Hand-over after the visit to the garden machinery supplier

They build machines that a large tool maker sells under its own name, and they want us to develop and make a small robotic lawn mower for lawns up to 300 m². They expect 20,000 a year. Their customer reopens the price every year and goes through the parts list line by line. We need to be at €190 a mower or less, without station and wire, with room to give 3% a year. Nothing bought may hang on a single source.

What it has to do:
- Cut a 200 mm wide strip. The owner sets the cutting height by hand, without tools and without steps, at least from 30 to 50 mm, and can read it.
- Climb a 30% bank.
- Run on 18 V for 45 minutes per charge, at a mean draw of 50 W.
- Stand being hosed down: IP25.
- Notice when it bumps into something, and turn away.
- Meet the safety standard for robotic mowers. The blades must stand within 2 s of a press on the stop button or of the mower being lifted, and feet and fingers must be kept from them.

It goes into their existing carton, which leaves 670 x 440 x 330 mm. It may weigh 8 kg, because one person carries it to the lawn.

The charging station and the boundary wire exist already and won't change. The station supplies 21 V at up to 3 A through two spring wipers. They touch the mower's left flank 132 and 166 mm above the lawn, 175 mm behind the nose, give or take 5 mm.

Owners change blades and battery themselves with ordinary hand tools. The supplier's workshop does the other repairs and doesn't want to break glued housings open.

The designer's answer:

**What 300 m² and a 30% bank ask for**

At 0.27 m/s a 200 mm strip covers 0.27 x 0.2 x 3,600 = 194 m² an hour before overlap. Random paths cross each other, so I allow three passes: 300 m² then takes under five hours, or six to seven charges. Nothing calls for more speed.

On the bank I size for the full 8 kg. Slope and a rolling resistance of a tenth of the weight add up to 78.5 x (0.287 + 0.096) = 30 N. On a wheel of 108 mm radius that is 1.6 N m each. The energy is 50 W x 0.75 h = 37.5 Wh. Five 18650 cells of 2.2 Ah in series would hold 18 x 2.2 = 39.6 Wh, and ageing would soon use up those 6% to spare. I take 3 Ah cells of the same size, which cost more: one row holds 18 x 3 = 54 Wh, and aged to 80% still 43 Wh.

**Drive at the tail, disc in the middle, casters in the nose**

Two rear wheels drive, and steer by their difference in speed. A steered front axle would need an actuator of its own and couldn't turn on the spot.

The gearmotors lie end to end on the axle. Each is 105 mm long, and the tub's two mounting faces are 244 mm apart, so 34 mm remain between them for the leads. If they lay beside each other, at least one would need another gear stage to reach the axle.

The disc sits on the centre line, 160 mm ahead of the axle. Its tips stay 99 mm inside the flanks and 167 mm behind the nose. Moved to one side it would trim edges better, but it would bring the blades closer to a foot.

Two casters carry the nose. A single one would put its swivel in the middle, where the coils that find the wire have their dry room. A swinging roller passes the blade shield with 12 mm to spare.

**Changing the height without opening the dry room**

Raising the chassis on its wheels would move four supports. Sliding only the disc would need a long splined shaft. I move the whole blade motor in a cup, which slides on four keys in a fixed guide. A rubber bellows closes the gap to the tub.

A screw of 40 mm diameter and 6 mm lead stands over the motor. Five turns give 30 mm, so the range is 25 to 55 mm. At 19 mm mean radius the slope of the thread is 6 / (2π x 19) = 0.05, far below the friction of plastic on plastic at about 0.2, so it holds without a lock. Lifting 14 N takes about 0.07 N m in the thread, plus the drag of knob, keys and O-ring. A lever with notches would be lower, but it moves in steps. The carton's 330 mm allows the screw: the knob ends at 262 mm, under a flap.

A red pointer on the cup rises in a sight glass beside the knob.

**A disc that takes stones and stops in two seconds**

The motor drives the disc directly; a belt would add a shaft, two bearings and a wearing part. At 3,400 rpm and 0.12 N m it gives 43 W, with a tip speed of 36 m/s.

Two double-edged blades are each held by two M4 screws, 24 mm apart. I assume a blow of 1.3 kN at the tip. The lever from the inner screw makes that 1.3 x 48 / 24 = 2.6 kN at the outer one, or 110 MPa on a 4 mm screw in a boss 6 mm high. That calls for glass-filled nylon in the disc. Dry it bears about 180 MPa, but moist from the lawn only about 115, which is too close. Steel bushes 6 mm across would bring the load down to 2,600 / (6 x 6) = 72 MPa; they aren't in the model yet, and must go in before the impact test.

The shield moves with the disc, so its skirt reaches 6 mm below the blades at every height. In front it is a comb with slots of 8 mm, which let grass in and are meant to keep fingers out. A rib on each tooth keeps a stone from bending it into the blades.

Transistors short the windings whenever the run signal falls. I estimate that this alone takes 1.3 to 1.9 s from cold to hot, provided the motor has at most 0.9 Ω between phases. That limit goes into the purchase specification.

A hot motor would leave about 0.1 s, which is too little for a blade. So the motor has a brake of 0.3 N m on top, which a spring closes when the run signal falls. Disc, blades and rotor have about 0.00055 kg m² and turn at 356 rad/s, so the brake needs 0.00055 x 356 / 0.3 = 0.65 s even without the windings. It is 20 mm high. With the cutter at its highest it still ends 2.4 mm under the height screw, so the mower gets no taller.

**Wheels, shafts and casters**

Each 36 mm brushless motor with its 139:1 planetary gearbox gives 3 N m rated and 4.5 N m peak, against the 1.6 N m needed. A sideways knock of 70 N on the tread is 7.6 N m on the shaft. I therefore put a separate ball bearing 33 mm outside the gearbox's own, which leaves 230 N on each; the mower's weight adds under 50 N. The 698 bears about 800 N at rest, and the gearbox's own bearing has to be specified for 280 N. A 3 mm cross pin passes the torque to a steel driver: 4.5 N m over the 8 mm shaft is 560 N a side, or 80 MPa in shear. The driver's 17 mm hexagon turns the plastic wheel.

The casters carry about 12 N each. If one strikes a root, the drive wheels can push with little more than the weight on them, so I take 50 N. At that load plain nylon rollers on 8 mm steel pins will do: on two lands of 4.5 mm it is 50 / (2 x 4.5 x 8) = 0.7 MPa, and nylon bears about 10. Ball bearings would only cost money. A lifted caster drops 8 mm and takes a magnet away from its sensor.

**A floating hood over a sealed box**

A rigid hood with a bumper strip would feel only the strip. This hood floats on four rubber posts and shifts 4 mm before cups on the lid stop it. A magnet under its nose reports the shift. The flap's window stands about 6 mm clear of the stop button, so a bump can't press it.

The box below is a tub and a lid with a foam cord between them. Seals on the wheel shafts, O-rings at knob and blade motor, gaskets at drives and battery hatch, the bellows and a membrane vent follow; keypad, display window and sight glass are glued in. The lid is ASA and the tub glass-filled PP, and they expand differently, so the lid's 14 screws pass through slots that point at its middle.

The charging contacts sit on the hood, where the station needs them. Their lead ends in an M12 plug, so the hood comes off.

**Processes for 20,000 a year**

The housings are injection moulded. Thermoforming has cheaper tools, but it can't form the bosses, sockets and hinge seats on the back of the skin. Walls are 2.6 to 2.8 mm, and inner fittings stand along the draw. Outer skins are ASA for the sun.

The drive flange is PBT, which hardly takes up water, and its two seats are bored after moulding. Blades are stamped, hardened stainless steel. Pins and studs are cold headed, the wheel driver is sintered, flat gaskets are die cut.

Bearings, seals, screws, magnets and plugs are catalogue sizes. The two kinds of motor are specified by ratings and mounting dimensions, so that several makers can quote.

**Leads, assembly and repair**

The main board lies over the battery, the sensor board in the nose and the display board under the lid. Front leads run in combs along the tub's walls. The blade motor's lead is slack for 30 mm of travel. Leads to lid, hood and battery have loops, so each can be laid aside while plugged in.

The drives go into the tub first, then cutter, casters and boards. The lid closes it. Shield, disc, wheels, battery and handle follow, and the hood snaps on last. Four screws free the battery hatch. Four more free the disc, on which two screws with locknuts hold each blade; the nuts are hard to reach while the disc is in the shield. The handle is under the tail, on the chassis and away from the blades.

**Check against the brief**

- Cutting width: met, 200 mm.
- Cutting height: met, 25 to 55 mm against 30 to 50, stepless and readable.
- 30% bank: torque met, 3 N m against 1.6. Grip on wet grass is to be tested: the wheels must push 30 N with about 55 N on them, and need deeper lugs or a larger share of the 8 kg if they slip.
- 18 V: met. 45 minutes at 50 W: met. Aged to 80% the pack still holds 18 x 3 x 0.8 = 43 Wh. That lasts 45 minutes at up to 43 / 0.75 = 57 W, and 50 W with 4 W more for the blade brake's coil are 54 W. The mower's real draw has to be measured.
- IP25: to be tested.
- Bump sensing: to be tested.
- Blades standing in 2 s: missed for a lift by the tail, which nothing senses surely. After a press on the stop button or a lift of the nose, the brake's 0.65 s leave over a second for sensing and wear; that is to be tested. The model that follows has no lift sensor at the tail, and can't be released without one and a proven hold on the bank.
- Guarding against feet and fingers: to be tested with the standard's probes.
- Size: met, about 602 x 398 x 297 mm in a carton of 670 x 440 x 330, also with the hood's 4 mm of float.
- Mass: met as drawn, about 7.3 kg of 8. The feeler roller has to fit into the 0.7 kg left, and the first samples have to be weighed.
- Station: met, contacts at 132 and 166 mm height, 177 mm behind the nose where 170 to 180 is allowed; five cells charge to 5 x 4.2 = 21 V. Whether the two coils find the existing wire is to be tested.
- Hand tools and repair: met; hatch and housing are screwed, and the disc comes off to change the blades.
- Second sources: open until motors and battery pack have been quoted by two makers each, and a second make is named for the Micro-Fit and JST plugs.
- Price: not costed. The parts list has to be priced against €190, less 3% a year, before tools are ordered. The direct blade drive, two identical wheel drives, plain caster bearings and catalogue parts serve it; larger cells, blade brake, steel bushes and feeler roller count against it.

Besides the missing bushes in the disc, three weak spots remain. The drive wheels have no lift sensor, so a raised tail is recognised only by tilt and falling wheel current. The tail needs a sprung feeler roller that drops and moves a magnet, as the casters do. It belongs midway between the drive wheels, clear of hatch and handle, where turns on the spot don't drag it sideways; its arm, its spring and the place of its sensor under the gearmotors have to be worked out, and its travel has to be tried on uneven lawn. Without a brake on the wheels, gear drag and shorted windings must hold the mower on a bank. Shorted windings only slow a roll, so gear drag must hold 78.5 x 0.287 x 0.108 / 2 = 1.2 N m at each wheel; if a test shows less, both motors need magnetic detents that hold the rest, as two brakes and the leads would hardly fit into the 34 mm between them. Starting uphill then takes at most 1.6 + 1.2 = 2.8 N m of the 4.5 N m peak. A dry caster roller has nearly 2 mm of end play, because nylon grows on a wet lawn; unless a trial shows that to be harmless, the rollers must change to acetal, which hardly swells, and the clip's groove in each axle must move 1.2 mm closer to the head.

design.py (build123d, millimetres) builds the pieces and their assembly, and ends with product, the parts list, where each made piece names the folder of its shop programs. Its other words: bodies: what moves as one, the first standing still; joins: how the copies of a body hold; joints: a tree, each at 0 in the pose drawn; after: joints that move first; holds_by: the pair that keeps a setting, or hand, or load; lifted: off the floor for this move; stops: copies that meet at the end of a range; couples: gears, screws, belts and cables; rolls: how it runs on the floor; springs: their two ends; cables: drawn only; order: each copy with the way it comes from, and how far; show: about six seconds of the product at work; along: threaded on before the wire is fixed; bends: pressed aside as the other moves; yearly: how many are made in a year; spec: the ratings, loads, sizes and flows of such a product; drives: what moves each axis; tools: tool points with their payload. Part 1 of 4:

FILE: design.py
"""Robotic lawn mower for 300 m2: two driven wheels, two casters, a 200 mm cutting disc, a floating hood over a sealed chassis.
The nose points to -y, the mower's left is +x, the origin lies on the lawn under the middle of the drive axle."""
import functools
import math

from build123d import *


WALL = 2.6  # usual wall of the mouldings
RIB = 1.6
SCREW, SCREW_PILOT, SCREW_CLEAR, SCREW_BOSS = 3.5, 2.8, 3.9, 8.4  # thread-forming screws of the housing
SMALL_SCREW, SMALL_PILOT, SMALL_CLEAR, SMALL_BOSS = 2.9, 2.3, 3.2, 7  # the same for the boards
GASKET, GASKET_GAP = 1.5, 1.2  # flat rubber as cut and as squeezed
FOAM, FOAM_GAP = 4, 2.6  # the same for foam
CORD_GROOVE = (2.8, 1.55)  # for an O-ring of 2 mm cord: width, depth

# ---- drive wheels
WHEEL_R, WHEEL_W, WHEEL_FACE = 108, 46, 198  # over the lugs; the outer face from the middle
AXLE_Z = WHEEL_R
WHEEL_TURN = -2.6
RING_R, RIM_R, TREAD_R = 90, 94.4, 98
CROWN_Z = -11  # the widest line of rim and tread, from the outer face
LUGS, LUG_ROOT, LUG_TIP = 30, 6, 3.4
CAP_R, CAP_EDGE, CAP_SEAT, CAP_TURN = 74, -8.5, -12, 39
CAP_HOLLOW, CAP_FLAT, CAP_DIMPLE = (41, 60), -6.5, 3  # the hollow in one side of the cap: where its ramp leaves the flat, and the ramp's radius
WEB_Z, HUB_END = -20, -32
DRIVER_HEX, DRIVER_D, DRIVER_T, HEX_PLAY = 17, 26, 5, 0.2  # the metal driver in the wheel's hub
WHEEL_WASHER = (8.4, 24, 2)  # bore, outside, height
HOOKS, HOOK_R, HOOK_W, HOOK_T, HOOK_BARB = 4, 62, 10, 1.3, 0.8
WHEEL_RIBS = 8

# ---- wheel drives: 18 V brushless motor with a 139:1 planetary gearbox, a 698 bearing close to the wheel and a shaft seal
PAD_X = 122  # the face of the tub that takes the drive flange
GEARMOTOR_D, GEARBOX_L, WHEEL_MOTOR_L, HALL_CAP_L = 36, 42, 57, 6
GEARMOTOR_L = GEARBOX_L + WHEEL_MOTOR_L + HALL_CAP_L
GEARBOX_PILOT, GEARBOX_PCD = 22, 31
SHAFT_D, SHAFT_L, SHAFT_FIT = 8, 70, 0.02
FLANGE_W, FLANGE_H, FLANGE_T = 60, 56, 3.2
FLANGE_SCREWS = [(x, y) for x in (-24, 24) for y in (-22, 22)]
FLANGE_COLLAR, PAD_BORE, PAD_RING = 40.2, 40.6, 47
BEARING_D, BEARING_W, BEARING_Z = 19, 6, 25  # 33 from the gearbox's own bearing: a side knock of 70 N on the tread puts 230 N on each
SEAT_D, PILOT_SEAT_D, PILOT_SEAT_L, SEAT_STOCK = BEARING_D - 0.08, GEARBOX_PILOT + 0.04, 2.4, 0.25  # both seats are bored in one set-up after moulding
SEAL_D, SEAL_W, SEAL_Z = 20, 5, BEARING_Z + BEARING_W + 1.5
DRIVE_PIN_D, DRIVE_PIN_L, DRIVE_PIN_Z = 3, 20, HUB_END - DRIVER_T + 1.5  # along the wheel's axis, from its outer face
WHEEL_Z = WHEEL_FACE - PAD_X  # the wheel's outer face from the gearbox

# ---- casters
ROLLER_R, ROLLER_W, ROLLER_EDGE, ROLLER_HUB_D, ROLLER_HUB_W = 44, 46, 14, 17, 53
CASTER_X, CASTER_Y, TRAIL = 89, -331, 20
CASTER_PIN, AXLE_HOLE = 8, 8.2
ROLLER_SWELL = 1.2  # end play on the axle, which the nylon roller takes up on a wet lawn
WELD_DEPTH, WELD_BITE = 2, 0.2  # the rollers' shear joint: its tongue, and what the weld melts off tongue and step together
FORK_CROWN, FORK_TOP, FORK_LEG = 92, 105.5, (26.2, 39.2)
BUSH_D, BUSH_L, BUSH_FLANGE, BUSH_FLANGE_D, BUSH_DRAFT = 11, 12, 1.5, 15, 0.55
LIFT_DROP = 8  # how far a caster drops when the mower is lifted
LIFT_MAGNET = (10, 25, 5)  # bore, outside, height
STEM_WASHER, STEM_COLLAR = (8.2, 16, 1.5), (8.2, 9.8, 7)  # the two steps of the shoulder washer that centres it

# ---- chassis
RIM_Z, FLOOR_Z, SUMP_Z, SUMP_Y = 146, 110, 66, -44
TUB_PLAN = [(64, -352, 20), (64, -300, 24), (110, -250, 40), (110, 128, 24)]  # the left corners at the rim: x, y, radius
TUB_DRAFT = 1.5
CORD_D, GROOVE_W, GROOVE_DEPTH, RIM_W = 5, 6.5, 3.6, 8.7
LID_SCREWS = [(s * x, y) for s in (-1, 1) for x, y in ((36, -364.5), (96, -283.5), (122.5, -222), (122.5, -136), (122.5, -50), (122.5, 96), (50, 140.5))]
LID_MIDDLE, LID_SLOT, LID_STRAY = (0, -136), 4.2, 0.004  # the lid's slots point at its middle, and let it be so much longer or shorter than the tub
LIP_Y, LIP_GAP = (-230, 100), 0.8  # the lid's lip runs along the flanks only
HANDLE_X, HANDLE_Y, HANDLE_W, HANDLE_H = 92, (56, 168), 16, 12
HANDLE_SCREWS = [(s * HANDLE_X, y) for s in (-1, 1) for y in (64, 108)]
BATTERY, BATTERY_Y, BATTERY_Z = (105, 75, 30), 74, 69
POCKET = (106.8, 76.8, 6)  # the mouth of the battery pocket: width, length, corner
POCKET_TOP, BATTERY_PAD = BATTERY_Z + BATTERY[2] + FOAM_GAP, (40, 24, 4)
BATTERY_SOCKET = (40, 101.5)  # on top of the pack
HATCH, HATCH_Z, HATCH_GASKET_W, HATCH_RIM = (144, 92, 9), SUMP_Z - FOAM_GAP, 5, 4
HATCH_SCREWS = [(x, y) for x in (-65, 65) for y in (-26, 26)]
CABLE_COMBS, COMB_X, HARNESS_Z = (-70, -130, -200), 97, 124
LID_FLANGE, DECK_Z, CONSOLE_Z = 3, 160, 244
DOME_Y, DOME_Z = -294, 173  # the lid's nose is raised over the sensor board
TOWER, TOWER_Y, TOWER_DRAFT = (168, 328, 56), -66, 17  # the foot of the console's tower: width, length, corner
CHARGE_SOCKET_AT, BREATHER_AT = (32, -266), (-32, -266)

# ---- cutter, drawn at 40 mm; the knob sets it from 25 to 55
CUTTER_Y, CUT_HEIGHT, HEIGHT_TRAVEL, CUT_R = -160, 40, 15, 100
BLADE_L, BLADE_W, BLADE_T, BLADE_CORNER, BLADE_BEVEL = 72, 20, 1, 1, 20
BLADE_HOLES, BLADE_SCREW_CLEAR, BLADE_BOSS, BLADE_BOSS_H = 24, 4.3, 11, 6  # 1.3 kN at the tip are 2.6 kN at the outer screw, and 110 MPa in its boss
BLADE_R = round(math.sqrt(CUT_R ** 2 - (BLADE_W / 2) ** 2), 1) - BLADE_L / 2
CLEARER_W, CLEARER_FOOT, CLEARER_ARM, CLEARER_ANGLE, CLEARER_BEND = 14, 37, 11, 50, 1.5
DISC_R, DISC_Z = 86, CUT_HEIGHT + BLADE_T
HUB_Z, HUB_FLANGE, HUB_FLANGE_T, HUB_NECK, HUB_L, HUB_SPIGOT, HUB_SPIGOT_L, HUB_PCD, HUB_SET_Z = 52, 38, 6, 21, 15, 14, 3, 28, 10.5
SHIELD_R, SHIELD_Z, SHIELD_HEM, SHIELD_PCD, SHIELD_SCREWS = 108, 64, CUT_HEIGHT - 6, 67, 8  # its skirt reaches 6 below the blades
GRASS_SLOTS, GRASS_SLOT, GRASS_STEP = 15, (8, 14), 8  # the skirt's front is a comb that passes grass but no finger: width and height of a slot, degrees to the next
COMB_RIB, COMB_DEPTH, COMB_KNEE = 1.4, 8, 60  # a rib on each tooth keeps a stone from bending it into the blades: thickness, depth before the tooth, height of its knee
BELLOWS_WALL, BELLOWS_LIP, BELLOWS_GAP, BELLOWS_R, FOLDS = 1.2, 2.2, 2.4, (48.5, 56.5), 3
BEAD_H, BEAD_W, BEAD_R = 3.1, 1.6, (38.5, 62)  # the sealing beads on its two lips, squeezed to BELLOWS_GAP
CUP_Z, CUP_TOP, CUP_R, CUP_FLOOR = SHIELD_Z + WALL + BELLOWS_GAP, 186, 42, 3.6
BLADE_MOTOR_D, BLADE_MOTOR_L, BLADE_BRAKE_L, BLADE_MOTOR_PILOT, BLADE_MOTOR_PCD = 57, 75, 20, 25, 40  # the motor's length includes its brake, which stays 2.4 under the height screw with the cutter at its highest
BLADE_MOTOR_Z, MOTOR_O_RING, MOTOR_WASHER = CUP_Z + CUP_FLOOR, (48, 2), (5.3, 15, 1)
VENT, VENT_Z, VENT_Y = (9, 24, 3), 96, (-13, 0, 13)  # windows in both sides of the cup let air in at the motor's foot
KEYS, KEY_T, KEY_R, KEY_Z, COLUMN_R = 4, 2.2, 46, 100, 45.5
OPENING_R, GUIDE_Z, GUIDE_TOP, GUIDE_R, GUIDE_PCD = 58.5, FLOOR_Z + WALL + BELLOWS_GAP, 157, 79, 146
GUIDE_SCREWS = 8  # they draw the guide's flange onto the bellows' upper bead
LEAF_W, LEAF_T, LEAF_FOOT, LEAF_ARM, LEAF_TIP = 12, 0.6, 19, 20, 7  # the leaf spring that keeps the cup's keys against their rails
LEAF_BENDS, LEAF_FREE = ((3, 50), (4, 75)), 11  # radius and angle; free, its arm lies so many degrees flatter, which gives 20 N
THREAD_R, THREAD_DEPTH, THREAD_CREST, LEAD, THREAD_Z, THREAD_TURNS = 20, 2, 1.8, 6, 168, 7
NUT_TOP, NUT_TEETH, NUT_TOOTH = 200, 3, 60  # the nut's thread is three teeth of 60 degrees
COLLAR_Z = NUT_TOP + HEIGHT_TRAVEL
O_RING, JOURNAL_D, SQUARE, SQUARE_TOP = (20, 2), 20.3, 9, 254
KNOB_R, KNOB_TOP, KNOB_FLUTES = 27, 262, 12
MOTOR_LEAD_R, MOTOR_LEAD_HOLE = 31, (11, 18, 2)
POINTER_AT, POINTER_D, POINTER_Z, POINTER_L = (-23.5, 35), 4, 189.5, 70  # it rides on the cup, and shows the cutting height in a sight glass beside the knob
GLASS_D, GLASS_BORE, GLASS_FOOT, GLASS_SEAT, TICK_STEP = 11, 8, 17, 1.4, 5

# ---- console
BUTTON_Y, BUTTON, BUTTON_TOP, BUTTON_TILT = -77, (60, 56, 4), 293, 3.5
BUTTON_FACE = (53, 45, 3)
BUTTON_BLEND = 1
FLAP_WINDOW, WINDOW_SKIRT, WINDOW_BLEND = (72, 72, 6), 8, 1.5
BUTTON_TRAVEL, BUTTON_LIP = 5, 2.5
BUTTON_Z = CONSOLE_Z + BUTTON_TRAVEL
COLLAR_TOP = 274
COLLAR_SCREWS = [(x, y) for x in (-42, 42) for y in (-18, 18)]
STOP_MAGNET, STOP_MAGNET_Y = (10, 5), 17
SPRING_D, SPRING_WIRE, SPRING_COILS, SPRING_FITTED, SPRING_FREE = 14, 0.9, 6, 38, 50
LCD_Y, LCD_Z, WINDOW, WINDOW_T = -12, 233.5, (74, 26, 3), 1
LCD_HOLES, LCD_SPACER = [(x, y) for x in (-37.5, 37.5) for y in (-15.5, 15.5)], 3
KEYPAD_Y, KEYPAD, KEYPAD_STEP, KEY_D, SWITCH_H = 42.5, (66, 42, 4), 235.4, 11, 5
KEYPAD_KEYS = [(x, y) for y in (-8.5, 8.5) for x in (-19, 0, 19)]  # power, start, home, menu, up, down

# ---- boards: size, middle, holes and plugs from the middle
BOARD_T, BOARD_CORNER = 1.6, 3
MAIN_BOARD, MAIN_AT = (180, 76), (0, 58, 118)
MAIN_HOLES = [(x, y) for x in (-83, 0, 83) for y in (-18, 31)]
SENSOR_BOARD, SENSOR_AT = (114, 34), (0, -320, 165)
SENSOR_HOLES = [(-38, 9), (38, 9), (-22, -11), (22, -11)]
DISPLAY_BOARD, DISPLAY_AT = (100, 132), (0, -4, LCD_Z - LCD_SPACER - 2 * BOARD_T)
DISPLAY_HOLES = [(x, y) for x in (-45, 45) for y in (-36, 49)]
MOTOR_PLUGS = [(-52, -31), (52, -31), (19, -31)]  # right wheel, left wheel, blade
BATTERY_PLUG, CHARGE_PLUG, MAIN_DISPLAY_PLUG, MAIN_SENSOR_PLUG = (50, 10), (78, 10), (-30, 31), (-74, 10)
SENSOR_PLUG, DISPLAY_PLUG = (0, 11), (-30, -50)
LCD_HEADER = (12.95, -23.5)
MOTOR_PLUG_SIZE, BATTERY_PLUG_SIZE, CHARGE_PLUG_SIZE = (18.6, 7.4, 17), (11.8, 8.5, 16.5), (7.9, 8.5, 16.5)
DISPLAY_PLUG_SIZE, SENSOR_PLUG_SIZE = (22.4, 5.8, 9.8), (19.9, 5.8, 9.8)

# ---- hood fittings
POSTS = [(s * x, y, z) for s in (-1, 1) for x, y, z in ((119, -266, RIM_Z + LID_FLANGE), (132, 55, 215))]  # the feet of the rubber buffers
BUFFER_D, BUFFER_H, BUFFER_STUD = 20, 20, 18
BALL_D, BALL_Z, POST_D, POST_THREAD, POST_SOCKET = 10, 26, 7.5, 5.5, (4, 3)
SOCKET_D, SOCKET_H, SOCKET_BALL, SOCKET_BOSS = 14, 13, 7, 17.2
HOOD_TRAVEL, STOP_LAP = 4, 6  # a cup on the lid stands round each socket's boss, and stops the hood 2 mm before the flap could touch the stop button
STOP_CUP, LID_TOP = SOCKET_BOSS + 2 * HOOD_TRAVEL, POSTS[-1][2] + BUFFER_H + BALL_Z - SOCKET_BALL + STOP_LAP
PANEL_SCREW_STATIONS, PANEL_CUP = (1, 6, 12, 15, 17, 21), 5
HINGE_Y, HINGE_Z, HINGE_W, TRUNNION_D, TRUNNION_L, FLAP_OPEN = -255, 246.5, 28, 5, 7, 95  # open, the flap leans 15 degrees past its balance
BOW_R, BOW_FLANGE, BOW_WEB, ARM_DRAFT = (20.5, 29), 2.4, 3.6, 0.55  # the hinge arm's bow is an I-section: it bears 9 N m, the push on the open flap that tips the mower
FOOT_REACH, FOOT_W, FOOT_TOP, FOOT_T = (30.5, 58), 84, 9, 4.4  # the arm's foot, from the hinge's axis
SADDLE_Z, SADDLE_T, KEEPER_W, KEEPER_T = HINGE_Z - 2.4, 2.7, 11, 4.4
CHEEK_T, CHEEK_TOP = 4.4, HINGE_Z + 9
ARM_SCREWS = [(s * 37, HINGE_Y + 53) for s in (-1, 1)]
KEEPER_SCREWS = [(s * (HINGE_W / 2 + 0.3 + KEEPER_W / 2), HINGE_Y + 7) for s in (-1, 1)]
FLAP_RIB_X, FLAP_RIB_Z = 44, 247
CATCHES, CATCH_Z, CATCH_MAGNET, CATCH_GAP = [(-99, 36), (99, 36)], 292.5, (5, 2), 0.4
BUMP_MAGNET, BUMP_MAGNET_AT, GLUE = (10, 5), (*SENSOR_AT[:2], DOME_Z + 4), 0.25  # GLUE: what a magnet's pocket is wider
CONTACTS = [(-250, 132), (-250, 166)]  # on the left flank: y, z
CONTACT_D, CONTACT_H, CONTACT_L, CONTACT_HOLE, CONTACT_SOCKET = 16, 3, 14, 5.5, (3, 2.2)

# ---- the hood's skin
# Each row is one station of the left half, from the middle of the nose round to the middle of the tail. A column is the control polygon of one closed feature line.
STATIONS = [
    # hem            fender crease     seam              shoulder     scoop edge, depth   band       fullness
    ((0, -428, 55), (0, -425, 81), (0, -404, 151), (0, -400), (0, -376, 5), (0, -258), 0),
    ((60, -426, 55), (59, -423, 81), (55, -401, 151), (54, -397), (36, -375, 5), (18, -257), 0),
    ((112, -418, 55), (111, -415, 82), (102, -393, 153), (100, -389), (66, -372, 5), (34, -254), 0),
    ((139, -412, 55), (137, -409, 83), (126, -387, 154), (124, -383), (81, -369, 5), (44, -251), 0),
    ((155, -402, 55), (151, -399, 84), (139, -379, 155), (136, -376), (89, -363, 5), (52, -248), 0),
    ((162, -385, 55), (158, -382, 85), (145, -365, 158), (142, -363), (93, -350, 5), (59, -244), 0),
    ((171, -354, 55), (167, -353, 89), (152, -336, 167), (148, -336), (98, -328, 5), (66, -237), 0),
    ((184, -313, 55), (180, -312, 96), (160, -299, 179), (155, -299), (104, -295, 5), (73, -226), 0),
    ((193, -270, 55), (188, -270, 102), (166, -260, 191), (161, -260), (108, -260, 4), (78, -212), 0),
    ((196, -240, 55), (191, -240, 107), (170, -232, 199), (164, -232), (111, -232, 3), (83, -197), 0),
    ((198, -216, 55), (192, -215, 118), (172, -213, 205), (166, -213), (114, -213, 2), (86, -184), 0),
    ((199, -190, 55), (190, -190, 159), (173, -188, 223), (168, -188), (118, -188, 1), (90, -166), 0),
    ((199, -160, 55), (187, -160, 203), (174, -160, 241), (171, -160), (122, -160, 0), (94, -146), 0),
    ((199, -138, 55), (186, -137, 230), (175, -142, 251), (172, -142), (124, -140, 0), (97, -128), 0.1),
    ((199, -112, 55), (185, -112, 247), (176, -112, 258), (173, -112), (128, -110, 0), (101, -104), 0.2),
    ((199, -65, 55), (185, -65, 257), (176, -65, 267), (173, -65), (133, -65, 0), (107, -62), 0.3),
    ((198, -5, 62), (184, -8, 263), (174, -10, 274), (172, -10), (138, -10, 0), (113, -10), 0.4),
    ((195, 65, 69), (182, 42, 263), (171, 33, 278), (169, 31), (141, 30, 0), (116, 30), 0.5),
    ((190, 116, 69), (179, 72, 257), (168, 60, 276), (166, 56), (141, 55, 0), (116, 55), 0.6),
    ((187, 146, 69), (171, 96, 251), (160, 81, 270), (157, 77), (136, 78, 0), (115, 77), 0.7),
    ((170, 164, 69), (150, 118, 243), (141, 104, 262), (138, 100), (122, 97, 0), (107, 95), 0.7),
    ((120, 172, 69), (106, 133, 235), (100, 120, 253), (98, 116), (90, 110, 0), (82, 104), 0.7),
    ((60, 175, 69), (54, 139, 229), (50, 126, 247), (49, 122), (45, 114, 0), (42, 107), 0.7),
    ((0, 175, 69), (0, 140, 229), (0, 127, 247), (0, 123), (0, 115, 0), (0, 107), 0.7),
]
HEM, CREASE, SEAM, SHOULDER, SCOOP, BAND, FULLNESS = zip(*STATIONS)
PATCHES = (2, 6, 10, 14, 18, 21)  # the stations at which one patch of the skin ends and the next begins
SKIN_WALL = 2.8
HEM_CHAMFER = 1.3
FENDER_STEP = 4.5  # how far lip and fenders stand out from the flank
SEAM_LEDGE = 3  # the white edge that shows round the top panel
SEAM_GAP = 0.4
SHELL_FLANGE = 24
BAND_W = 11  # the raised band round the flap
FLAP_WALL, FLAP_GAP, FLAP_NOSE_GAP, FLAP_LEDGE = 2.6, 1.2, 3, 7
BONNET_TOP, BONNET_Y, BONNET_CURVE = 307, 50, 0.00072  # the bonnet is a dome
CROWN_TOP, CROWN_Y, CROWN_ALONG, CROWN_ACROSS = 302.5, 100, 0.00037, 0.0005  # flap and band are a flatter one
DISH_DEPTH, DISH_X, DISH_Y = 8.5, (52, 92), (-200, 70)  # the hollow in the rear of the flap
DROOP_Y, DROOP = 35, 0.004  # the fall toward the tail
GRIP_DEPTH, GRIP_X = 12, (30, 82)  # the dip in the band that lets a finger under the flap's tail
ARCH = [(-144, 46), (-134, 66), (-127, 102), (-118, 139), (-102, 170), (-84, 192), (-61, 209), (-30, 221), (8, 224), (44, 217), (74, 202), (98, 180), (113, 151), (122, 119), (127, 80), (136, 60)]  # y, z
UP = Vector(0, 0, 1)
FENDER_BLEND, HOLLOW_BLEND = (200, 0.9), (26, 0.7)  # the two wide blends: reach, and the most of a span that they take


# ================================================================ sketches and features that many pieces use
def half_section(*points):
    """A sketch to revolve about Z, from (radius, z); a third number rounds that corner."""
    return Plane.XZ * outline(points)


def outline(corners, grow=0.0):
    """A polygon from (x, y) or (x, y, radius), grown outward."""
    points = [Vector(c[0], c[1]) for c in corners]
    if sum(a.cross(b).Z for a, b in zip(points, points[1:] + points[:1])) < 0:
        return outline(corners[::-1], grow)
    turns = []
    for k, corner in enumerate(corners):
        come, go = (points[k] - points[k - 1]).normalized(), (points[(k + 1) % len(points)] - points[k]).normalized()
        p = points[k] + (come + go).cross(UP) * (grow / (1 + come.dot(go)))
        if len(corner) < 3:
            turns.append([p])
            continue
        radius, half = corner[2] + math.copysign(1, come.cross(go).Z) * grow, math.acos(come.dot(go)) / 2
        turns.append([p - come * radius * math.tan(half), p + (go - come).normalized() * radius * (1 / math.cos(half) - 1), p + go * radius * math.tan(half)])
    arcs = [Edge.make_three_point_arc(*t) for t in turns if len(t) == 3]
    face = Face(Wire(arcs + [Edge.make_line(a[-1], b[0]) for a, b in zip(turns, turns[1:] + turns[:1]) if (a[-1] - b[0]).length > 1e-6]))
    return face if face.normal_at().Z > 0 else -face


def symmetric(left, grow=0.0):
    """An outline from its left corners."""
    return outline(left + [(-x, y, r) for x, y, r in left[::-1]], grow)


def rounded(size, grow=0.0, at=(0, 0)):
    """A rectangle of (width, length, corner radius)."""
    return outline([(at[0] + a * size[0] / 2, at[1] + b * size[1] / 2, size[2]) for a, b in ((1, -1), (1, 1), (-1, 1), (-1, -1))], grow)


def drafted(sketch, root, tip, draft=1.0):
    """A sketch raised or sunk from z = root to z = tip, narrowing on the way."""
    height = Vector(0, 0, abs(tip - root))
    solid = Solid.extrude_taper(sketch, height, draft) if draft else Solid.extrude(sketch, height)
    return (solid if tip > root else solid.mirror(Plane.XY)).moved(Location((0, 0, root)))


def boss(d, root, tip, draft=0.0, at=(0, 0)):
    """A round post or hole, d across at z = root."""
    plane, height = Plane((at[0], at[1], root), x_dir=(1, 0, 0), z_dir=(0, 0, tip - root)), abs(tip - root)
    return Solid.make_cone(d / 2, d / 2 - height * math.tan(math.radians(draft)), height, plane) if draft else Solid.make_cylinder(d / 2, height, plane)


def rib(start, end, root, tip, thick=RIB, short=0.0, draft=0.6):
    """A rib from start to end in plan, thick at its tip; short slopes its far end, as on a gusset."""
    a, b, lean = Vector(start), Vector(end), abs(tip - root) * math.tan(math.radians(draft))
    way = (b - a).normalized()
    side = UP.cross(way)
    level = lambda p, q, t, z: Wire.make_polygon([p - side * t + UP * z, q - side * t + UP * z, q + side * t + UP * z, p + side * t + UP * z])
    return Solid.make_loft([level(a, b, thick / 2 + lean, root), level(a + way * lean, b - way * (lean + short), thick / 2, tip)], ruled=True)


def polar(radius, count=4, start=0.0, at=(0, 0)):
    return [(at[0] + radius * math.cos(a), at[1] + radius * math.sin(a)) for a in (math.radians(start + 360 * k / count) for k in range(count))]


def shifted(spots, by):
    return [(x + by[0], y + by[1]) for x, y in spots]


def thread_ridge(section, z, start, angle):
    """A right-hand helical ridge of (radius, z) section, beginning at height z and at the angle start."""
    path = Wire(Edge.make_helix(LEAD, LEAD * angle / 360, THREAD_R))
    return Solid.sweep(half_section(*section), path, is_frenet=True).moved(Location((0, 0, z), (0, 0, start)))


# ================================================================ the hood's skin
def ease(value, start, end):
    t = min(max((value - start) / (end - start), 0), 1)
    return t * t * (3 - 2 * t)


def droop(y):
    return DROOP * max(y - DROOP_Y, 0) ** 2


def crown(x, y):
    """Height of the flap and of the band round it."""
    dish = DISH_DEPTH * ease(y, *DISH_Y) * (1 - ease(abs(x), *DISH_X))
    return CROWN_TOP - CROWN_ALONG * (y - CROWN_Y) ** 2 - CROWN_ACROSS * x * x - dish - droop(y)


def bonnet(x, y):
    """Height of the top panel outside the band."""
    return min(BONNET_TOP - BONNET_CURVE * ((y - BONNET_Y) ** 2 + x * x) - droop(y), crown(x, y) - 0.5) - grip(x, y)


def grip(x, y):
    """How far the top panel dips behind the flap."""
    return GRIP_DEPTH * ease(y, 60, 85) * (1 - ease(abs(x), *GRIP_X)) * (1 - 0.6 * ease(y, 105, 125))


def ledge(x, y):
    """Height of the top panel's ledge under the flap."""
    return crown(x, y) - FLAP_WALL - 1.4 - grip(x, y)


def mirrored(p):
    return Vector(-p.X, p.Y, p.Z)


def on_line(line):
    """Where the stations lie on the line of a control polygon."""
    longer = [mirrored(line[1]), *line, mirrored(line[-2])]
    return [(a + p * 4 + b) / 6 for a, p, b in zip(longer, line, longer[2:])]


def rail(line):
    """The closed, symmetric feature line of a half control polygon, as one edge for each patch."""
    ring = [*(mirrored(p) for p in line[:0:-1]), *line[:-1]]
    at = lambda k: ring[(k + len(line) - 1) % len(ring)]
    joints = [*(-k for k in PATCHES[::-1]), *PATCHES, len(ring) - PATCHES[-1]]
    return [Edge.make_spline([(at(k - 1) + at(k) * 4 + at(k + 1)) / 6 for k in range(a, b + 1)], [(at(k + 1) - at(k - 1)) / 2 for k in (a, b)], parameters=list(range(b - a + 1)), scale=False)
            for a, b in zip(joints, joints[1:])]


def tangents(line):
    longer = [mirrored(line[1]), *line, mirrored(line[-2])]
    return [((b - p).normalized() + (p - a).normalized()).normalized() for a, p, b in zip(longer, line, longer[2:])]


def moved_in(line, by, up=0.0):
    """A line moved inward, square to itself in plan, and upward."""
    return [p + UP.cross(t).normalized() * by + UP * up for p, t in zip(line, tangents(line))]


def drawn_in(line, by, up=0.0):
    """A line scaled toward its middle, for steps wider than its corners are round."""
    wide, middle, long = max(p.X for p in line), (line[0].Y + line[-1].Y) / 2, (line[-1].Y - line[0].Y) / 2
    return [Vector(p.X * (1 - by / wide), middle + (p.Y - middle) * (1 - by / long), p.Z + up) for p in line]


def laid_on(line, height, below=0.0):
    return [Vector(p.X, p.Y, height(p.X, p.Y) - below) for p in line]


def levelled(line, z):
    return [Vector(p.X, p.Y, z) for p in line]


def toward(line, other, by, most=0.48):
    return [p + (q - p) * min(by / (q - p).length, most) for p, q in zip(line, other)]


def underside(lines, depth):
    """The lines of a surface, moved into the wall by depth."""
    out = []
    for i, line in enumerate(lines):
        row = []
        for k, (p, t) in enumerate(zip(line, tangents(line))):
            normals = [(b[k] - a[k]).cross(t).normalized() for a, b in zip(lines[max(i - 1, 0):i + 1], lines[max(i, 1):i + 2])]
            q = p + (normals[0] + normals[-1]) * (depth / (1 + normals[0].dot(normals[-1])))
            row.append(Vector(q.X if 0 < k < len(line) - 1 else 0, q.Y, q.Z))
        out.append(row)
    return out


def lofted(lines, blends=None, ring=False):
    """A solid lofted from line to line. blends: for each line, how far its corner is rounded back. The first and last line lie flat, unless the lines run round in a ring."""
    rails = []
    for i, (line, blend) in enumerate(zip(lines, blends or [0] * len(lines))):
        if not blend:
            rails.append(rail(line))
            continue
        reach, most = blend if isinstance(blend, tuple) else (blend, 0.48)
        before, after = toward(line, lines[i - 1], reach, most), toward(line, lines[(i + 1) % len(lines)], reach, most)
        steps = (0, 0.25, 0.5, 0.75, 1) if reach > 10 else (0, 0.5, 1) if reach > 1.4 else (0, 1)
        rails += [rail([a * (1 - t) ** 2 + p * (2 * t * (1 - t)) + b * t * t for a, p, b in zip(before, line, after)]) for t in steps]
    faces = [Face.make_surface_from_curves(p, q) for a, b in zip(rails, rails[1:] + rails[:1] * ring) for p, q in zip(a, b)]
    return Solid(Shell(faces if ring else faces + [Face(Wire(rails[0])), Face(Wire(rails[-1]))]))


@functools.cache
def shell_lines():
    """Hem, fender, crease, foot of the flank, top edge, seat of the top panel, edge of the flange."""
    hem, crease, seam = ([Vector(p) for p in column] for column in (HEM, CREASE, SEAM))
    fender = [Vector(h.X + (c.X - h.X) * 0.55 * (1 - f), h.Y + (c.Y - h.Y) * 0.55 * (1 - f), h.Z + (c.Z - h.Z) * 0.55) for h, c, f in zip(hem, crease, FULLNESS)]
    foot = [p + UP * (0.8 * FENDER_STEP / math.hypot(t.X, t.Y)) for p, t in zip(moved_in(crease, FENDER_STEP), tangents(crease))]
    seat = moved_in(seam, SKIN_WALL + 1)
    return [hem, fender, crease, foot, moved_in(seam, -SEAM_LEDGE), seat, drawn_in(seat, SHELL_FLANGE - 4)]


@functools.cache
def panel_lines():
    """Seam, shoulder, edge and foot of the scoop, hollow under the band, both edges of the band, both edges of the flap's ledge."""
    seam = moved_in([Vector(p) for p in SEAM], 0, SEAM_GAP)
    shoulder, edge = (laid_on([Vector(p[0], p[1]) for p in column], bonnet) for column in (SHOULDER, SCOOP))
    top = lambda x, y: crown(x, y) - grip(x, y)
    band = laid_on([Vector(p) for p in BAND], top)
    sunk = lambda line: [p - UP * s[2] for p, s in zip(laid_on(line, bonnet), SCOOP)]
    foot = sunk(toward(edge, band, 10, 0.25))
    hollow = sunk(toward(band, foot, 20, 0.45))
    rim = laid_on(moved_in(band, BAND_W), top)
    return [seam, shoulder, edge, foot, hollow, band, rim, *(laid_on(moved_in(band, BAND_W + k), ledge) for k in (0.3, FLAP_LEDGE))]


def arch_cutter(grown=0.0):
    with BuildPart() as cutter:
        with BuildSketch(Plane.YZ):
            with BuildLine():
                centre = Vector(0, AXLE_Z)
                points = [Vector(p) + (Vector(p) - centre).normalized() * grown for p in ARCH]
                Spline(*points)
                Polyline(points[-1], (points[-1].X + 2, 30), (points[0].X - 2, 30), points[0])
            make_face()
        extrude(amount=300, both=True)
    return cutter.part


@functools.cache
def shell_skin():
    outer = shell_lines()
    inner = underside(outer, SKIN_WALL)
    return lofted(outer + inner[::-1], [HEM_CHAMFER, FENDER_BLEND, 3, 1.5, 2, 0, 0, 0, 0, 0, 0, 0, FENDER_BLEND, HEM_CHAMFER], ring=True)


@functools.cache
def panel_skin():
    outer = panel_lines()
    inner = underside(outer, SKIN_WALL)
    inner[0], inner[-1] = moved_in(outer[0], SKIN_WALL), moved_in(outer[-1], -0.2, -SKIN_WALL)
    return lofted(outer + inner[::-1], [0, 3, 4, 4, HOLLOW_BLEND, 1.5, 0.8, 0, 0, 0, 0, 0, 0, HOLLOW_BLEND, 0, 0, 0, 0], ring=True)


@functools.cache
def shell_room():
    """All that lies inside the middle of the shell's wall and under the middle of its flange."""
    middle = underside(shell_lines(), SKIN_WALL / 2)
    return lofted([levelled(middle[0], 40), *middle, drawn_in(middle[-1], 4), levelled(drawn_in(middle[-1], 24), 290)], [0, 0, FENDER_BLEND] + [0] * 7)


@functools.cache
def panel_room():
    """All that lies under the middle of the top panel's wall."""
    outer = panel_lines()
    middle = underside(outer, SKIN_WALL / 2)
    middle[0], middle[-1] = moved_in(outer[0], SKIN_WALL / 2, -0.5), moved_in(outer[-1], -0.3, -SKIN_WALL / 2)
    return lofted([levelled(middle[0], 130), *middle, laid_on(drawn_in(middle[-1], 4), ledge, SKIN_WALL / 2), levelled(drawn_in(middle[-1], 14), 305)], [0] * 5 + [HOLLOW_BLEND] + [0] * 6)


def crown_slab(top, bottom):
    """The room between two depths under the flap's surface."""
    sections = []
    for y in range(-280, 141, 20):
        upper, lower = ([Vector(x, y, crown(x, y) - depth) for x in range(-140, 141, 10)] for depth in (top, bottom))
        even = list(range(len(upper)))
        sections.append(Wire([Edge.make_spline(upper, parameters=even), Edge.make_line(upper[-1], lower[-1]), Edge.make_spline(lower[::-1], parameters=even), Edge.make_line(lower[0], upper[0])]))
    return Solid.make_loft(sections)


def flap_prism(inset=0.0):
    edge = moved_in([Vector(p) for p in BAND], BAND_W + FLAP_GAP + inset)
    edge_line = [p + Vector(0, FLAP_NOSE_GAP - FLAP_GAP) * (1 - ease(p.Y, -240, -180)) for p in edge]
    return lofted([levelled(edge_line, 220), levelled(edge_line, 320)])


@functools.cache
def flap_skin():
    return (crown_slab(0, FLAP_WALL) & flap_prism()).solid()


# ================================================================ hood
@functools.cache
def panel_screws():
    """The floors of the cups in the shell's flange, on which the top panel's bosses stand."""
    line = on_line(drawn_in(shell_lines()[5], 10))
    return [(s * round(line[k].X), round(line[k].Y), round(line[k].Z) - PANEL_CUP) for s in (-1, 1) for k in PANEL_SCREW_STATIONS]


@functools.cache
def contact_seats():
    """Where each charging contact sits on the flank, and the wall's thickness there."""
    seats = []
    for y, z in CONTACTS:
        point, normal = max(shell_skin().find_intersection_points(Axis((0, y, z), (1, 0, 0))), key=lambda hit: hit[0].X)
        normal *= math.copysign(1, normal.X)
        inner = min((hit[0] for hit in shell_skin().find_intersection_points(Axis(point, normal)) if (hit[0] - point).length > 1), key=lambda p: (p - point).length)
        seats.append((Plane(point, x_dir=Vector(0, 1, 0) - normal * normal.Y, z_dir=normal), (inner - point).length))
    return seats


@functools.cache
def moulded_shell():
    with BuildPart() as shell:
        add(shell_skin())
        add(arch_cutter(), mode=Mode.SUBTRACT)
        # cups for the top panel's bosses
        add(Compound([boss(14.4, z + PANEL_CUP + 4, z - WALL, 1, (x, y)) for x, y, z in panel_screws()]) & shell_room())
        add([boss(9.4, z + PANEL_CUP + 6, z, 1, (x, y)) + boss(SCREW_CLEAR, z + 1, z - 4, 0, (x, y)) for x, y, z in panel_screws()], mode=Mode.SUBTRACT)
        add([boss(SOCKET_D + 7, z, z + 30, 0, (x, y)) for x, y, z in socket_places() if y > 0], mode=Mode.SUBTRACT)  # notches in the flange for the rear sockets
    return shell.part


def make_shell():
    with BuildPart() as shell:
        add(moulded_shell())
        add([plane * boss(CONTACT_HOLE, 2, -6) for plane, _ in contact_seats()], mode=Mode.SUBTRACT)  # for the charging contacts
    return shell.part


def socket_places():
    return [(x, y, z + BUFFER_H + BALL_Z - SOCKET_BALL) for x, y, z in POSTS]


def hanging_tube(at, bottom, top, d, bore, depth, above):
    """A boss that hangs from the hood: d across at its tip, bored to depth, and cored on up from there."""
    lean = 2 * (top - bottom) * math.tan(math.radians(0.6))
    return boss(d + lean, top, bottom, 0.6, at) - boss(bore, bottom, bottom + depth, 0.55, at) - boss(above, bottom + depth, top, 0.55, at)


def hinge_cheek(s):
    """A fin under the ledge, as deep as the flap lets it be: the hinge arm's lug strikes its underside with 180 N."""
    def side(z, tip, thin):
        near, far = HINGE_W / 2 + 0.3 + thin, HINGE_W / 2 + 0.3 + CHEEK_T - thin
        return Plane.XY.offset(z) * outline([(s * near, HINGE_Y + 8), (s * far, HINGE_Y + 8), (s * far, HINGE_Y + tip), (s * near, HINGE_Y + tip)])

    with BuildPart() as cheek:
        loft([side(SADDLE_Z, BOW_R[1] - 0.6, 0.12), side(CHEEK_TOP, BOW_R[1] - 0.45, 0)], ruled=True)
        extrude(Plane.YZ * outline([(HINGE_Y + 7, CHEEK_TOP - 2.6), (HINGE_Y + 18, CHEEK_TOP + 0.2), (HINGE_Y + 7, CHEEK_TOP + 0.2)]), HINGE_W, both=True, mode=Mode.SUBTRACT)  # it follows the ledge
    return cheek.part


def make_top_panel():
    with BuildPart() as fittings:  # all on the underside
        add([hanging_tube((x, y), z, bonnet(x, y) + 4, 7.4, SCREW_PILOT + 0.15, 11.5, SCREW_PILOT - 0.1) for x, y, z in panel_screws()])
        add([hanging_tube((x, y), z, bonnet(x, y) + 6, SOCKET_BOSS, SOCKET_D, SOCKET_H, SOCKET_D - 1.6) for x, y, z in socket_places()])
        for x, y, z in socket_places():  # gussets, as the bosses take the hood's bumps
            at = Vector(x, y)
            add([rib(at + way * (SOCKET_D / 2 + 0.6), at + way * 24, bonnet(x, y) + 10, z + STOP_LAP + 4, 1, short=14) for way in (Vector(0, 1), Vector(0, -1), Vector(-x, 0).normalized())])
        add(hanging_tube(BUMP_MAGNET_AT, BUMP_MAGNET_AT[2], 212, BUMP_MAGNET[0] + 3, BUMP_MAGNET[0] + GLUE, BUMP_MAGNET[1], BUMP_MAGNET[0] - 1))
        for x, y in KEEPER_SCREWS:  # saddles for the flap's trunnions
            inner, outer = (x + math.copysign(1, x) * k for k in ((SADDLE_T + 0.5 - KEEPER_W) / 2, KEEPER_W / 2 - 1))
            add([rib((inner, HINGE_Y - 8), (inner, y + 2), 260, SADDLE_Z, SADDLE_T), rib((outer, y), (outer, y + 10), 260, SADDLE_Z), boss(7.4, 260, SADDLE_Z, 0.6, (x, y))])
            add(boss(SCREW_PILOT, SADDLE_Z, SADDLE_Z + 9.6, 0, (x, y)), mode=Mode.SUBTRACT)
    with BuildPart() as panel:
        add(panel_skin())
        add(fittings.part & panel_room())
        add([hinge_cheek(s) for s in (-1, 1)] + [boss(8.4, CATCH_Z, CATCH_Z - 4.4, 1, at) for at in CATCHES])
        for d, half_width in ((TRUNNION_D + 0.4, HINGE_W / 2 + TRUNNION_L + 0.3), (TRUNNION_D + 1.6, HINGE_W / 2 + 0.2)):  # room for the hinge arm's trunnions and hub
            with BuildSketch(Plane.YZ):
                with Locations((HINGE_Y, HINGE_Z - 6)):
                    SlotCenterToCenter(12, d, rotation=90)
            extrude(amount=half_width, both=True, mode=Mode.SUBTRACT)
        add([boss(CATCH_MAGNET[0] + GLUE, CATCH_Z + 1, CATCH_Z - CATCH_GAP - CATCH_MAGNET[1], 0, at) for at in CATCHES], mode=Mode.SUBTRACT)  # pockets for the catch magnets
    return panel.part


def foot_face(x, way):
    """Height of the upper (way = 1) or lower (-1) face of the hinge arm's foot, which has draft."""
    return HINGE_Z + FOOT_TOP - FOOT_T / 2 + way * (FOOT_T / 2 - abs(x) * math.tan(math.radians(ARM_DRAFT)))


def flap_rib(s):
    """Deepest at the hinge arm, where the flap is bent most when it is pushed against its stop."""
    def side(x):
        return Plane.YZ.offset(x) * outline([(HINGE_Y + FOOT_REACH[0], FLAP_RIB_Z + 5), (ARM_SCREWS[0][1], FLAP_RIB_Z), (-130, FLAP_RIB_Z + 19), (-50, FLAP_RIB_Z + 33), (66, FLAP_RIB_Z + 38), (66, 310), (HINGE_Y + FOOT_REACH[0], 310)])

    return rib((s * FLAP_RIB_X, HINGE_Y), (s * FLAP_RIB_X, 80), 300, FLAP_RIB_Z - 1, 1.2, draft=0.52) & Solid.extrude(side(-60), (120, 0, 0))


def make_flap():
    window_z = crown(0, BUTTON_Y)
    with BuildPart() as fittings:  # all on the underside
        add([flap_rib(s) for s in (-1, 1)])
        seat = foot_face(FOOT_W / 2, 1)  # two cross ribs and two bosses stand on the hinge arm's foot
        add([rib((-FLAP_RIB_X, y), (FLAP_RIB_X, y), 272, seat, 1.5) for y in (HINGE_Y + FOOT_REACH[0] + 2, ARM_SCREWS[0][1])] + [boss(7.4, 272, seat, 0.6, at) for at in ARM_SCREWS])
        extrude(Plane.XZ * outline([(-FOOT_W / 2, seat), (FOOT_W / 2, seat), (0, foot_face(0, 1))]), -HINGE_Y, both=True, mode=Mode.SUBTRACT)
        add([boss(SCREW_PILOT, FLAP_RIB_Z, foot_face(x, -1) + 14.2, 0, (x, y)) for x, y in ARM_SCREWS], mode=Mode.SUBTRACT)
        add([boss(7.6, CATCH_Z + 6, CATCH_Z, 1, at) for at in CATCHES])
        add(drafted(rounded(FLAP_WINDOW, 2.2, (0, BUTTON_Y)), window_z + 6, window_z - WINDOW_SKIRT, 0.6))
    with BuildPart() as flap:
        add(flap_skin())
        add(fittings.part & crown_slab(FLAP_WALL / 2, 40))
        add(drafted(rounded(FLAP_WINDOW, 0.2, (0, BUTTON_Y)), window_z + 8, window_z - WINDOW_SKIRT - 1, 0.6), mode=Mode.SUBTRACT)
        fillet(flap.faces().sort_by(SortBy.AREA)[-1].inner_wires()[0].edges(), WINDOW_BLEND)
        add([boss(CATCH_MAGNET[0] + GLUE, CATCH_Z - 1, CATCH_Z + CATCH_MAGNET[1], 0, at) for at in CATCHES], mode=Mode.SUBTRACT)  # pockets for the catch magnets
    return flap.part


def on_circle(radius, y):
    return Vector(math.sqrt(radius ** 2 - y * y), y)


def as_shut(p):
    """A point of the hinge arm that is given with the flap open."""
    return Vector(p).rotate(Axis.Z, -FLAP_OPEN)


LUG_TOP, LUG_T = SADDLE_Z - HINGE_Z, 4  # the cross wall between spoke and bow, whose ends are the stop lugs


def arm_side(thin):
    """The side view of the hinge arm, about its axis: hub, spoke, bow and foot, each face moved in by thin."""
    inner, outer, hub, top, under = BOW_R[0] + thin, BOW_R[1] - thin, TRUNNION_D / 2 + 0.3 - thin, FOOT_TOP - thin, FOOT_TOP - FOOT_T + thin
    heel, neck = as_shut(on_circle(outer, LUG_TOP - LUG_T - 0.5 + thin)), as_shut(on_circle(inner, 2 - thin))
    with BuildSketch() as side:
        with BuildLine():
            ThreePointArc(as_shut((0, hub)), as_shut((-hub, 0)), as_shut((0, -hub)))
            Line(as_shut((0, -hub)), heel)
            ThreePointArc(heel, (outer, 0), on_circle(outer, under))
            Polyline(on_circle(outer, under), (FOOT_REACH[1] - thin, under), (FOOT_REACH[1] - thin, top), on_circle(inner, top))
            ThreePointArc(on_circle(inner, top), (inner, 0), neck)
            Line(neck, as_shut((0, hub)))
        make_face()
    return side.sketch.face()


def bow_pocket(thin):
    inner, outer, end, start = BOW_R[0] + BOW_FLANGE + thin, BOW_R[1] - BOW_FLANGE - thin, FOOT_TOP - FOOT_T - thin, LUG_TOP + 0.3 + thin
    with BuildSketch() as pocket:
        with BuildLine():
            for r in (inner, outer):
                ThreePointArc(as_shut(on_circle(r, start)), (r, 0), on_circle(r, end))
            Line(as_shut(on_circle(inner, start)), as_shut(on_circle(outer, start)))
            Line(on_circle(inner, end), on_circle(outer, end))
        make_face()
    return pocket.sketch.face()


def make_hinge_arm():
    """Z is the hinge's axis, X points to the tail and Y up.."""
    lean = math.tan(math.radians(ARM_DRAFT))
    drawn = lambda side, levels: Solid.make_loft([(Pos(0, 0, z) * side(abs(z) * lean)).outer_wire() for z in levels], ruled=True)
    sunk = lambda side, s: Solid.make_loft([(Pos(0, 0, s * z) * side((HINGE_W / 2 - z) * lean)).outer_wire() for z in (BOW_WEB / 2, HINGE_W / 2)], ruled=True)
    polygon = lambda *corners: lambda thin: outline([tuple(c)[:2] for c in corners], -thin)
    under, screw = FOOT_TOP - FOOT_T, ARM_SCREWS[0][1] - HINGE_Y
    wing = polygon((FOOT_REACH[0], under), (FOOT_REACH[1], under), (FOOT_REACH[1], FOOT_TOP), (FOOT_REACH[0], FOOT_TOP))
    lug = polygon(*(as_shut((x, y)) for x, y in ((BOW_R[0] + 0.4, LUG_TOP - LUG_T + 0.9), (BOW_R[1] - 1, LUG_TOP - LUG_T), (BOW_R[1] - 0.6, LUG_TOP + 0.15), (BOW_R[0] + 0.4, LUG_TOP + 0.15))))
    spoke_pocket = polygon(*(as_shut(p) for p in ((4, -1), (BOW_R[0] - 0.6, -2.9), (BOW_R[0] - 0.6, -0.2), (4, 0.6))))
    with BuildPart() as arm:
        add(drawn(arm_side, (-HINGE_W / 2, 0, HINGE_W / 2)))
        for s in (-1, 1):
            add([drawn(wing, (s * HINGE_W / 2, s * FOOT_W / 2)), drawn(lug, (s * HINGE_W / 2, s * (HINGE_W / 2 + 0.3 + CHEEK_T)))])
            add([sunk(bow_pocket, s), sunk(spoke_pocket, s)], mode=Mode.SUBTRACT)
        add(drawn(polygon(on_circle(BOW_R[1] - 1, -9), (screw, under + 1), on_circle(BOW_R[1] - 1, under + 1)), (-BOW_WEB / 2, 0, BOW_WEB / 2)))  # the web runs on under the foot
        Cylinder(TRUNNION_D / 2, HINGE_W + 2 * TRUNNION_L)
        for x, _ in ARM_SCREWS:  # open slots for the two screws
            with BuildSketch(Plane.XZ.offset(-12)):
                with Locations((screw, x + math.copysign(5, x))):
                    SlotCenterToCenter(10, SCREW_CLEAR, rotation=90)
            extrude(amount=10, mode=Mode.SUBTRACT)
    return arm.part


def make_hinge_keeper():
    """Closes a saddle from below. Its upper face lies on z = 0, its screw on the axis.."""
    trunnion = HINGE_Y - KEEPER_SCREWS[0][1]
    with BuildPart() as keeper:
        add(drafted(outline([(x, y, 1) for x, y in ((KEEPER_W / 2, trunnion - 2.9), (KEEPER_W / 2, 10), (-KEEPER_W / 2, 10), (-KEEPER_W / 2, trunnion - 2.9))]), 0, -KEEPER_T))
        with Locations((0, trunnion, HINGE_Z - SADDLE_Z)):
            Cylinder(TRUNNION_D / 2 + 0.15, 2 * KEEPER_W, rotation=(0, 90, 0), mode=Mode.SUBTRACT)
        Hole(SCREW_CLEAR / 2)
    return keeper.part


def make_post_socket():
    """The rubber cup, 70 Shore A, that snaps over a post's ball.."""
    r = SOCKET_D / 2 - 0.04
    with BuildPart() as socket:
        revolve(half_section((5.6, 0), (r, 0), (r - (SOCKET_H - 1) * math.tan(math.radians(0.55)), SOCKET_H - 1), (r - 0.6, SOCKET_H), (3.6, SOCKET_H), (3.6, SOCKET_BALL), (4.3, SOCKET_BALL), (4.3, 2.5)), Axis.Z)
        with Locations((0, 0, SOCKET_BALL)):
            Sphere(BALL_D / 2, mode=Mode.SUBTRACT)
    return socket.part

def post_profile():
    """(radius, z) of a shell post, from its threaded tip to the top of its ball."""
    ball = [(round(BALL_D / 2 * math.cos(a), 2), round(BALL_Z + BALL_D / 2 * math.sin(a), 2)) for a in map(math.radians, range(-40, 51, 10))]
    return [(0, -POST_THREAD), (2.4, -POST_THREAD), (3, 0.6 - POST_THREAD), (3, 0), (POST_D / 2, 0), (POST_D / 2, ball[0][1] - 0.1), *ball, (0, ball[-1][1])]


def socketed_stud(profile, socket):
    """A turned shape with a hexagon socket of (flats, depth) in its top."""
    with BuildPart() as stud:
        revolve(half_section(*profile), Axis.Z)
        with BuildSketch(Plane.XY.offset(profile[-1][1])):
            RegularPolygon(socket[0] / 2, 6, major_radius=False)
        extrude(amount=-socket[1], mode=Mode.SUBTRACT)
    return stud.part


def make_shell_post():
    """M6 ball stud, as long in the thread as the buffer's 6 mm hole allows.."""
    return socketed_stud(post_profile(), POST_SOCKET)


def contact_profile():
    r = CONTACT_D / 2
    return [(0, -CONTACT_L), (2, -CONTACT_L), (2.5, 0.5 - CONTACT_L), (2.5, 0), (r, 0), (r, 1), (r - 1, 1.9), (r - 3, 2.6), (2, CONTACT_H), (0, CONTACT_H)]


def make_charging_contact():
    """A domed M5 stud that the station's spring wipes."""
    return socketed_stud(contact_profile(), CONTACT_SOCKET)


# ================================================================ chassis
def tub_plan(grow=0.0):
    return symmetric(TUB_PLAN, grow)


@functools.cache
def tub_body(inset):
    """The tub as one solid, moved in by inset: a shallow front over the cutter and a sump for drives and battery."""
    lean = (FLOOR_Z - SUMP_Z) * math.tan(math.radians(3))
    with BuildPart() as body:
        add(drafted(tub_plan(-inset), RIM_Z, SUMP_Z + inset, TUB_DRAFT))
        with BuildSketch(Plane.YZ):
            Polygon((-400, FLOOR_Z + inset), (SUMP_Y + inset - lean, FLOOR_Z + inset), (SUMP_Y + inset, SUMP_Z + inset), (SUMP_Y + inset, 50), (-400, 50), align=None)
        extrude(amount=150, both=True, mode=Mode.SUBTRACT)
        fillet([e for e in body.edges() if e.bounding_box().max.Z < FLOOR_Z + inset + 0.1 and e.bounding_box().size.Z < 0.1 and e.center().Z < FLOOR_Z - 1], 4.5 - inset)
        add(drafted(rounded(POCKET, inset, (0, BATTERY_Y)), SUMP_Z - 0.1, POCKET_TOP + inset, 1), mode=Mode.SUBTRACT)
    return body.part


def pad_places():
    """The two faces that take the drive flanges, right and left: Z points outward along the axle."""
    return [Plane((s * PAD_X, 0, AXLE_Z), x_dir=(0, -s, 0), z_dir=(s, 0, 0)).location for s in (-1, 1)]


def motor_pad():
    """A ribbed frame on the tub's wall, with a ring for the gasket and four bosses."""
    root, (a, b) = -15, FLANGE_SCREWS[-1]
    quarter = [(FLANGE_W / 2 - 1, b / 2), (a, b), (a / 2, FLANGE_H / 2 - 1)]
    half = quarter + [(-x, y) for x, y in quarter[::-1]]
    frame = half + [(x, -y) for x, y in half[::-1]]
    with BuildPart() as pad:
        add(drafted(outline(frame, 1), root, 0, 0.8))
        add(drafted(outline(frame, -0.8), 0, root, 0.8), mode=Mode.SUBTRACT)
        add(boss(PAD_RING + 0.4, root, -GASKET_GAP, 0.8))
        add([boss(SCREW_BOSS - 0.4, root, 0, 0.8, at) for at in FLANGE_SCREWS])
        add([rib(p, q, root, -2, 1.8) for p, q in (((-29, 0), (29, 0)), ((0, -27), (0, 27)))])
        add([boss(SCREW_PILOT, 0, -12.4, 0, at) for at in FLANGE_SCREWS], mode=Mode.SUBTRACT)
    return pad.part


def board_tower(at, floor, top):
    """A post for a board, and the core that hollows it from below."""
    post = boss(12.4, floor + 1, top - 11, 1, at) + boss(SMALL_BOSS, top - 11, top, 1, at) - boss(SMALL_PILOT, top, top - 10, 0, at)
    return post, boss(8, floor - 1, top - 13, 1, at)


def caster_places():
    return [(s * CASTER_X, CASTER_Y) for s in (-1, 1)]


def guide_screws():
    return polar(GUIDE_PCD / 2, GUIDE_SCREWS)


def toward_wall(at):
    """The point of the tub's wall that lies nearest to at."""
    p = tub_plan(-1.2).outer_wire().closest_points(Vector(at))[0]
    return p.X, p.Y


def make_tub():
    floor, sump, cutter, tower_z = FLOOR_Z + WALL, SUMP_Z + WALL, (0, CUTTER_Y), FORK_TOP + BUSH_FLANGE
    main, sensor = shifted(MAIN_HOLES, MAIN_AT), shifted(SENSOR_HOLES, SENSOR_AT)
    towers = [board_tower(at, SUMP_Z if at[0] else POCKET_TOP, MAIN_AT[2]) for at in main] + [board_tower(at, FLOOR_Z, SENSOR_AT[2]) for at in sensor]
    with BuildPart() as tub:
        add(tub_body(0))
        # the rim with its screw bosses
        add(drafted(tub_plan(RIM_W), RIM_Z, RIM_Z - GROOVE_DEPTH - WALL, TUB_DRAFT))
        add([boss(SCREW_BOSS + 0.4, RIM_Z, RIM_Z - 16, 1, at) for at in LID_SCREWS])
        add([rib(toward_wall(at), at, RIM_Z, RIM_Z - 15, 2.2) for at in LID_SCREWS])
        # caster towers, outside the sealed room
        for x, y in caster_places():
            wall = math.copysign(TUB_PLAN[0][0] - 2, x)
            add(drafted(outline([(wall, y - 12), (x * 1.13, y - 12, 11), (x * 1.13, y + 12, 11), (wall, y + 22)]), RIM_Z, RIM_Z - WALL))
            add(boss(BUSH_D + 6, RIM_Z, tower_z, 0.8, (x, y)))
            add([rib((x, y + a), (wall, y + b), RIM_Z - 1, FLOOR_Z + 3, 2) for a, b in ((-5, -5), (5, 17))])
        add([place * motor_pad() for place in pad_places()])
        add([boss(SCREW_BOSS, FLOOR_Z + 1, FLOOR_Z - 10, 1, at) for at in shifted(guide_screws(), cutter)])
        add(boss(2 * OPENING_R + 5.2, FLOOR_Z + 1, FLOOR_Z - 6, 1, cutter))  # keeps the floor flat under the bellows' bead
        add(tub_body(WALL), mode=Mode.SUBTRACT)
        # inside: posts, ribs, cradles for the gearmotors, combs for the harnesses
        add([post for post, _ in towers])
        add([boss(SCREW_BOSS, sump - 1, SUMP_Z + 14, 1, at) for at in shifted(HATCH_SCREWS, (0, BATTERY_Y)) + HANDLE_SCREWS])
        add([boss(SCREW_BOSS, floor - 1, GUIDE_Z, 1, at) for at in shifted(guide_screws(), cutter)])
        ribs = [rib(p, q, floor - 1, floor + 5) for p, q in zip(polar(GUIDE_R + 3, 12, 15, cutter), polar(135, 12, 15, cutter)) if p[1] < CUTTER_Y + 60]
        ribs += [rib((s * 21, CUTTER_Y + GUIDE_R + 1), (s * 21, SUMP_Y - 3), floor - 1, floor + 5) for s in (-1, 1)]
        for s in (-1, 1):
            cradle = rib((s * 45, SUMP_Y), (s * 45, BATTERY_Y - POCKET[1] / 2), sump - 1, AXLE_Z - 10, 1.4, draft=0.5)
            ribs.append(cradle - Solid.make_cylinder(GEARMOTOR_D / 2 + 0.3, 200, Plane((-100, 0, AXLE_Z), z_dir=(1, 0, 0))))
            for y in CABLE_COMBS:
                ribs.append(rib((s * (COMB_X - 8), y), (s * 112, y), floor - 1, HARNESS_Z + 8, 1.8) - drafted(rounded((5.8, 10, 1), 0, (s * COMB_X, y)), HARNESS_Z + 9, HARNESS_Z - 3))
        add(Compound([r & tub_body(WALL / 2) for r in ribs]))
        # openings and holes
        add(drafted(tub_plan(GROOVE_W), RIM_Z, RIM_Z - GROOVE_DEPTH, 0) - drafted(tub_plan(), RIM_Z, RIM_Z - GROOVE_DEPTH, 0), mode=Mode.SUBTRACT)
        add([core for _, core in towers] + [boss(2 * OPENING_R + 0.3, FLOOR_Z - 7, floor + 1, 0.8, cutter), boss(18, POCKET_TOP - 1, POCKET_TOP + 4, 0, BATTERY_SOCKET)], mode=Mode.SUBTRACT)
        add([place * boss(PAD_BORE, 0, -18, 0.6) for place in pad_places()], mode=Mode.SUBTRACT)
        add([boss(BUSH_D, end, (RIM_Z + tower_z) / 2, BUSH_DRAFT, at) for at in caster_places() for end in (RIM_Z, tower_z)], mode=Mode.SUBTRACT)
        add([boss(SCREW_PILOT, RIM_Z, RIM_Z - 14.4, 0, at) for at in LID_SCREWS], mode=Mode.SUBTRACT)
        add([boss(SCREW_PILOT, GUIDE_Z, GUIDE_Z - 12, 0, at) for at in shifted(guide_screws(), cutter)], mode=Mode.SUBTRACT)
        add([boss(SCREW_PILOT, SUMP_Z, SUMP_Z + 12, 0, at) for at in shifted(HATCH_SCREWS, (0, BATTERY_Y)) + HANDLE_SCREWS], mode=Mode.SUBTRACT)
    return tub.part
